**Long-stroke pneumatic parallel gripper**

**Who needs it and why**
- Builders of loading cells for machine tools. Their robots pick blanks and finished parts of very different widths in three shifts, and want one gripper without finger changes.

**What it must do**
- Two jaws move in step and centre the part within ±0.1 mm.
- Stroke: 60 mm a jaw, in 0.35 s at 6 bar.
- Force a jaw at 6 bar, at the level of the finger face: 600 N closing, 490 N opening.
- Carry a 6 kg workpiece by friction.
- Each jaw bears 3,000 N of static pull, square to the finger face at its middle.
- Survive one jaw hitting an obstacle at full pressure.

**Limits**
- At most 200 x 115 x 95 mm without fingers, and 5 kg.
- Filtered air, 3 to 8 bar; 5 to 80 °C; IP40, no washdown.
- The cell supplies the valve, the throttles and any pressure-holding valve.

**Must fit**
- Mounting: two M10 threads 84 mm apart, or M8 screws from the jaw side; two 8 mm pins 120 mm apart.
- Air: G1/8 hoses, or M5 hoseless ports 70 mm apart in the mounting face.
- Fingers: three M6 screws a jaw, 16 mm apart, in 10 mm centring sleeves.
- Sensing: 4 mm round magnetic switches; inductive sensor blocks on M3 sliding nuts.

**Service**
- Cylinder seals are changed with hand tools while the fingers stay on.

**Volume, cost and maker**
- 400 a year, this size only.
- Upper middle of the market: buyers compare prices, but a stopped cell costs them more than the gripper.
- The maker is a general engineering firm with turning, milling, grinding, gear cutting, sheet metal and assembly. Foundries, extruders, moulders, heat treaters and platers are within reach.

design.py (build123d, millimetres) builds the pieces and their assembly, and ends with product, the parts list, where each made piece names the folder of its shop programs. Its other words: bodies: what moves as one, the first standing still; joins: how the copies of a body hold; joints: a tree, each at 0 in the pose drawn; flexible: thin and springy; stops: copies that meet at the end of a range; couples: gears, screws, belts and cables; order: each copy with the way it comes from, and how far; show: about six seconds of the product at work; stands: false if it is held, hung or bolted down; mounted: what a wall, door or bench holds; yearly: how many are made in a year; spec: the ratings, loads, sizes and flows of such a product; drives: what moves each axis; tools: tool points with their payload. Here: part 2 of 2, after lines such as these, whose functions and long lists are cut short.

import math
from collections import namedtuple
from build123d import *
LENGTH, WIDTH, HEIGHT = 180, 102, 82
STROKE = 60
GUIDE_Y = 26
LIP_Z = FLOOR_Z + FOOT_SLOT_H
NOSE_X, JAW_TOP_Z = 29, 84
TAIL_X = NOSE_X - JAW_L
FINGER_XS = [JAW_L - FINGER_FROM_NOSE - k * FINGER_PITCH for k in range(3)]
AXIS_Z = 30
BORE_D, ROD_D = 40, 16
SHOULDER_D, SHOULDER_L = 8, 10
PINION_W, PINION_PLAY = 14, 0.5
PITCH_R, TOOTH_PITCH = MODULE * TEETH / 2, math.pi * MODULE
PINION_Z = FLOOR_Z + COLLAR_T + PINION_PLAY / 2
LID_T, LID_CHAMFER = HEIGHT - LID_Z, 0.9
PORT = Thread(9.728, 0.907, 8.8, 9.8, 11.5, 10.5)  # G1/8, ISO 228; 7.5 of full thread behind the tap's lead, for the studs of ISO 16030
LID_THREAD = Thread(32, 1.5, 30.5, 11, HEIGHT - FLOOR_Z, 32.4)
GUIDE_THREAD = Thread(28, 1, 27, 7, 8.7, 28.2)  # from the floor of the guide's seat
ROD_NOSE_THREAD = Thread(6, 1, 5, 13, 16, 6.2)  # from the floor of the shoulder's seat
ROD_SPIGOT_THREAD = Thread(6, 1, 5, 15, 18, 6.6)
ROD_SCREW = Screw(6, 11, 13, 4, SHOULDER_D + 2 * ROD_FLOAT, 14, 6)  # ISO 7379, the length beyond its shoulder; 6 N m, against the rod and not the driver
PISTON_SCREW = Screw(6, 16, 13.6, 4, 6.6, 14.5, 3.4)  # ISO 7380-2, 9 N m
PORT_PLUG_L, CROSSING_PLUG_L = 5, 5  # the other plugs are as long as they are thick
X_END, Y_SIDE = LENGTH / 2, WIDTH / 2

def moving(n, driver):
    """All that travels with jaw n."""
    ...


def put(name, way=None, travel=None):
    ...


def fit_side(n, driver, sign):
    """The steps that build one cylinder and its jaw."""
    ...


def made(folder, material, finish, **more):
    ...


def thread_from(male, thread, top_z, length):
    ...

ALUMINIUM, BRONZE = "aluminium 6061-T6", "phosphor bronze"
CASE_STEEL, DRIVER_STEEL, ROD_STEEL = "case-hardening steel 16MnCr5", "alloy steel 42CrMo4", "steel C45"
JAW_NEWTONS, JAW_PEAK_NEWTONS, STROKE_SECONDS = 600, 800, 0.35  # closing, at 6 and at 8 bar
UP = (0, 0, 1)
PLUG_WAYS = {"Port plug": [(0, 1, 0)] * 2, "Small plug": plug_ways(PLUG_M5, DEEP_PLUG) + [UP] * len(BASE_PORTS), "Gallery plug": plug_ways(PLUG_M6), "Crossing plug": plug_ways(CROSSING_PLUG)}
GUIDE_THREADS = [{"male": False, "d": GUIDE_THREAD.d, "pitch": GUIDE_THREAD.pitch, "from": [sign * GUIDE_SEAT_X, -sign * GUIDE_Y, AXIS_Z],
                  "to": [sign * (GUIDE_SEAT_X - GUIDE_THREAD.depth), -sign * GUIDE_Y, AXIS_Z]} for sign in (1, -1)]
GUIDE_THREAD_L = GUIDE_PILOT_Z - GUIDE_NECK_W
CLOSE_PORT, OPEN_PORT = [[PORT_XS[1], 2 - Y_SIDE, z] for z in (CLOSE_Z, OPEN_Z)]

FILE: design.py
# Supply: filtered air, 3 to 8 bar, 275 cm3 a cycle, from the plant's 5/2 valve through exhaust throttles in the two G1/8 ports.
# The lower port feeds both cover ends and closes; the upper one feeds both rod ends and opens. The gripper has no electrics of its own.
# Grip at 6 bar: 754 N closing and 633 N opening, less 90 N for the seals, over 1.09 for the T-slot (friction 0.08, greased on the PTFE-sealed coat), give 610 and 500 N.
product = {
    "name": "Long-stroke pneumatic parallel gripper",
    "yearly": 400,
    "stands": False, "mounted": ["Housing-1"],  # in use it is bolted and dowelled to a robot's flange or a machine
    "pieces": {
        # The hard coat is sealed with PTFE and covers guides and bores too; only threads, dowel holes and press seats are masked
        "Housing": made("housing", ALUMINIUM, "#232325 anodised aluminium", threads=thread_from(False, LID_THREAD, HEIGHT, LID_THREAD.depth) + GUIDE_THREADS),
        "Jaw": made("jaw", CASE_STEEL, "#b9b7b0 ground steel"),  # case hardened all over but for its threads, which are stopped off
        "Cam driver": made("cam_driver", DRIVER_STEEL, "nickel"),
        "Driver": made("driver", DRIVER_STEEL, "nickel"),
        "Piston rod": made("piston_rod", ROD_STEEL, "chrome"),
        "Piston": made("piston", ALUMINIUM, "aluminium"),
        "Magnet holder": made("magnet_holder", ALUMINIUM, "aluminium"),
        "Rod guide": made("rod_guide", BRONZE, "bronze", threads=thread_from(True, GUIDE_THREAD, GUIDE_THREAD_L, GUIDE_THREAD_L)),
        "Cylinder cover": made("cylinder_cover", ALUMINIUM, "aluminium"),
        "Pinion": made("pinion", CASE_STEEL, "steel"),
        "Pinion axle": made("pinion_axle", CASE_STEEL, "steel"),
        "Pinion cover": made("pinion_cover", ALUMINIUM, "aluminium", threads=thread_from(True, LID_THREAD, LID_T, LID_T)),
        "Driver screw": {"bought": "ISO4762 M6x16", "finish": "zinc steel"},
        "Dowel": {"bought": "ISO2338 3x8", "finish": "steel"},
        "Rod screw": {"bought": "precision shoulder screw ISO 7379 8 x 10, M6, 12.9, shoulder length +0.05", "material": "alloy steel 42CrMo4", "finish": "steel",
                      "threads": thread_from(True, ROD_NOSE_THREAD, -SHOULDER_L, ROD_SCREW.length)},
        "Piston screw": {"bought": "flanged button head socket screw ISO 7380-2 M6 x 16, 10.9", "material": "bolt steel 23MnB4", "finish": "zinc steel",
                         "threads": thread_from(True, ROD_SPIGOT_THREAD, 0, PISTON_SCREW.length)},
        "Small plug": {"bought": "ISO4026 M5x5", "finish": "zinc steel"},
        "Gallery plug": {"bought": "ISO4026 M6x6", "finish": "zinc steel"},
        "Crossing plug": {"bought": "ISO4026 M6x5", "finish": "zinc steel"},
        "Port plug": {"bought": "hexagon socket port plug G1/8, 5 long, with sealant", "material": "mild steel S235", "finish": "zinc steel", "threads": thread_from(True, PORT, 0, PORT_PLUG_L)},
        "Piston seal": {"bought": "double-acting pneumatic piston seal 40 x 32 x 3.25 NBR", "material": "rubber NBR", "finish": "black rubber"},
        "Rod seal": {"bought": "pneumatic rod seal with wiper lip 16 x 22 x 3.5 polyurethane", "material": "TPU", "finish": "#2a6fb0 plastic"},
        "Guide band": {"bought": "split PTFE piston guide band 40 x 37 x 4", "material": "PTFE", "finish": "#5a4632 plastic", "flexible": True},
        "Ring magnet": {"bought": "bonded ferrite ring magnet 36 x 28 x 4", "material": "ferrite", "finish": "dark grey plastic", "grams": 6},
        "Buffer": {"bought": "polyurethane buffer ring 24 x 17 x 2.5", "material": "TPU", "finish": "#d9b44a plastic"},
        "Cover O-ring": {"bought": "ORING 38.5x1.5", "material": "rubber NBR"},
        "Guide O-ring": {"bought": "ORING 27x1.5", "material": "rubber NBR"},
        "Rod O-ring": {"bought": "ORING 10x1.5", "material": "rubber NBR"},
        "Retaining ring": {"bought": "internal circlip DIN 472 42 x 1.75", "material": "spring steel", "finish": "blackened steel", "flexible": True},
        "Needle bearing": {"bought": "drawn cup needle bearing HK1012", "material": "bearing steel 100Cr6", "finish": "steel", "grams": 5},
        "Grease nipple": {"bought": "drive-in funnel grease nipple DIN 3405, 6 mm", "material": "mild steel S235", "finish": "zinc steel"},
        "Label": {"bought": "blank self-adhesive foil label 21 x 19", "material": "PET", "finish": "#d8d8d4 plastic"},
    },
    "bodies": {"housing": ["Housing-1"], "near jaw": moving(1, "Cam driver-1"), "far jaw": moving(2, "Driver-1"), "pinion": ["Pinion-1", "Needle bearing-1"]},
    "joins": [
        *[[f"Dowel-{k}", driver, "press"] for driver, ks in (("Cam driver-1", (1, 2)), ("Driver-1", (3, 4))) for k in ks], ["Pinion axle-1", "Housing-1", "press"],
        ["Needle bearing-1", "Pinion-1", "press"], ["Grease nipple-1", "Housing-1", "press"], ["Label-1", "Housing-1", "glue"],
        ["Buffer-1", "Piston-1", "press"], ["Buffer-2", "Magnet holder-1", "press"], ["Buffer-3", "Piston-2", "press"], ["Buffer-4", "Magnet holder-2", "press"],
        ["Ring magnet-1", "Magnet holder-1", "glue"], ["Ring magnet-2", "Magnet holder-2", "glue"],
        ["Pinion cover-1", "Housing-1", "glue"], ["Rod guide-1", "Housing-1", "glue"], ["Rod guide-2", "Housing-1", "glue"],
        *[[f"Driver screw-{k}", f"Jaw-{n}", "glue"] for n in (1, 2) for k in (2 * n - 1, 2 * n)],
        *[[f"{screw}-{n}", f"Piston rod-{n}", "glue"] for n in (1, 2) for screw in ("Rod screw", "Piston screw")],
        *[[f"{name}-{k}", "Housing-1", "glue"] for name, ways in PLUG_WAYS.items() for k in range(1, len(ways) + 1)],
    ],
    "joints": [
        {"name": "near jaw", "type": "slide", "on": "housing", "moves": "near jaw", "at": [0, -GUIDE_Y, LIP_Z], "axis": [1, 0, 0], "range": [0, STROKE]},
        {"name": "pinion", "type": "hinge", "on": "housing", "moves": "pinion", "at": [0, 0, PINION_Z + PINION_W / 2], "axis": [0, 0, 1]},
        {"name": "far jaw", "type": "slide", "on": "housing", "moves": "far jaw", "at": [0, GUIDE_Y, LIP_Z], "axis": [-1, 0, 0], "range": [0, STROKE]},
    ],
    "couples": [
        {"follows": "pinion", "drive": "near jaw", "ratio": math.degrees(1 / PITCH_R), "between": ["Pinion-1", "Jaw-1"]},
        {"follows": "far jaw", "drive": "pinion", "ratio": math.radians(PITCH_R), "between": ["Jaw-2", "Pinion-1"]},
    ],
    "stops": [
        {"joint": "near jaw", "at": 0, "between": ["Buffer-1", "Rod guide-1"]}, {"joint": "near jaw", "at": STROKE, "between": ["Buffer-2", "Cylinder cover-1"]},
        {"joint": "far jaw", "at": 0, "between": ["Buffer-3", "Rod guide-2"]}, {"joint": "far jaw", "at": STROKE, "between": ["Buffer-4", "Cylinder cover-2"]},
    ],
    # Both cylinders hang on one valve and make one axis; rated is the closing force of a jaw, and it opens with 490 N
    "drives": [
        {"joint": joint, "by": ["Housing-1", piston_copy], "rated": JAW_NEWTONS, "peak": JAW_PEAK_NEWTONS, "speed": round(STROKE / STROKE_SECONDS), "brake": False}
        for joint, piston_copy in (("near jaw", "Piston-1"), ("far jaw", "Piston-2"))
    ],
    "tools": [  # each jaw carries half of a 6 kg workpiece
        {"on": "Jaw-1", "at": [TAIL_X + FINGER_XS[1], -GUIDE_Y, JAW_TOP_Z], "payload_kg": 3},
        {"on": "Jaw-2", "at": [-TAIL_X - FINGER_XS[1], GUIDE_Y, JAW_TOP_Z], "payload_kg": 3},
    ],
    "order": [
        put("Housing-1"),
        *[put(f"{name}-{k}", [-v for v in way], 15) for name, ways in PLUG_WAYS.items() for k, way in enumerate(ways, 1)],
        *fit_side(1, "Cam driver-1", 1),
        *fit_side(2, "Driver-1", -1),
        put("Pinion axle-1", UP, 50),
        {"group": "pinion", "steps": [put("Pinion-1"), put("Needle bearing-1", UP, 20)]},
        put("@pinion", UP, 30),
        put("Pinion cover-1", UP, 15),
        put("Grease nipple-1", UP, 15),
        put("Label-1", (0, -1, 0), 10),
    ],
    "show": [
        {"move": {"near jaw": STROKE}, "seconds": 1.5}, {"move": {"near jaw": 0}, "seconds": 1.5},
        {"move": {"near jaw": STROKE}, "seconds": 0.7}, {"move": {"near jaw": STROKE / 3}, "seconds": 0.6},
        {"move": {"near jaw": STROKE}, "seconds": 0.7}, {"move": {"near jaw": 0}, "seconds": 1},
    ],
    "spec": {
        "size": [LENGTH, WIDTH, JAW_TOP_Z],
        "grams": 4100,
        "ip": 40,
        "mates": [["Housing-1", "G1/8"], ["Housing-1", "M10"], ["Jaw-1", "M6"], ["Jaw-2", "M6"]],
        "loads": [*[{"in": f"Cylinder cover-{n}", "bar": 8} for n in (1, 2)],
                  *[{"on": f"Jaw-{n}", "newtons": 3000, "way": [0, 0, 1], "at": [sign * (TAIL_X + FINGER_XS[1]), -sign * GUIDE_Y, JAW_TOP_Z]} for n, sign in ((1, 1), (2, -1))]],
        "work": [{"drive": "near jaw", "by": "fluid", "out": "far jaw", "travel": STROKE, "newtons": JAW_NEWTONS, "rated": round(0.6 * math.pi * BORE_D ** 2 / 4)}],
        "flows": [
            *[{"of": "air", "bar": 8, "in": CLOSE_PORT, "out": [sign * X_END / 2, -sign * GUIDE_Y, AXIS_Z], "bore": 3} for sign in (1, -1)],
            *[{"of": "air", "bar": 8, "in": OPEN_PORT, "out": [sign * X_END / 3, -sign * GUIDE_Y, AXIS_Z + 14], "open": {"near jaw": STROKE}, "bore": 3} for sign in (1, -1)],
        ],
    },
}
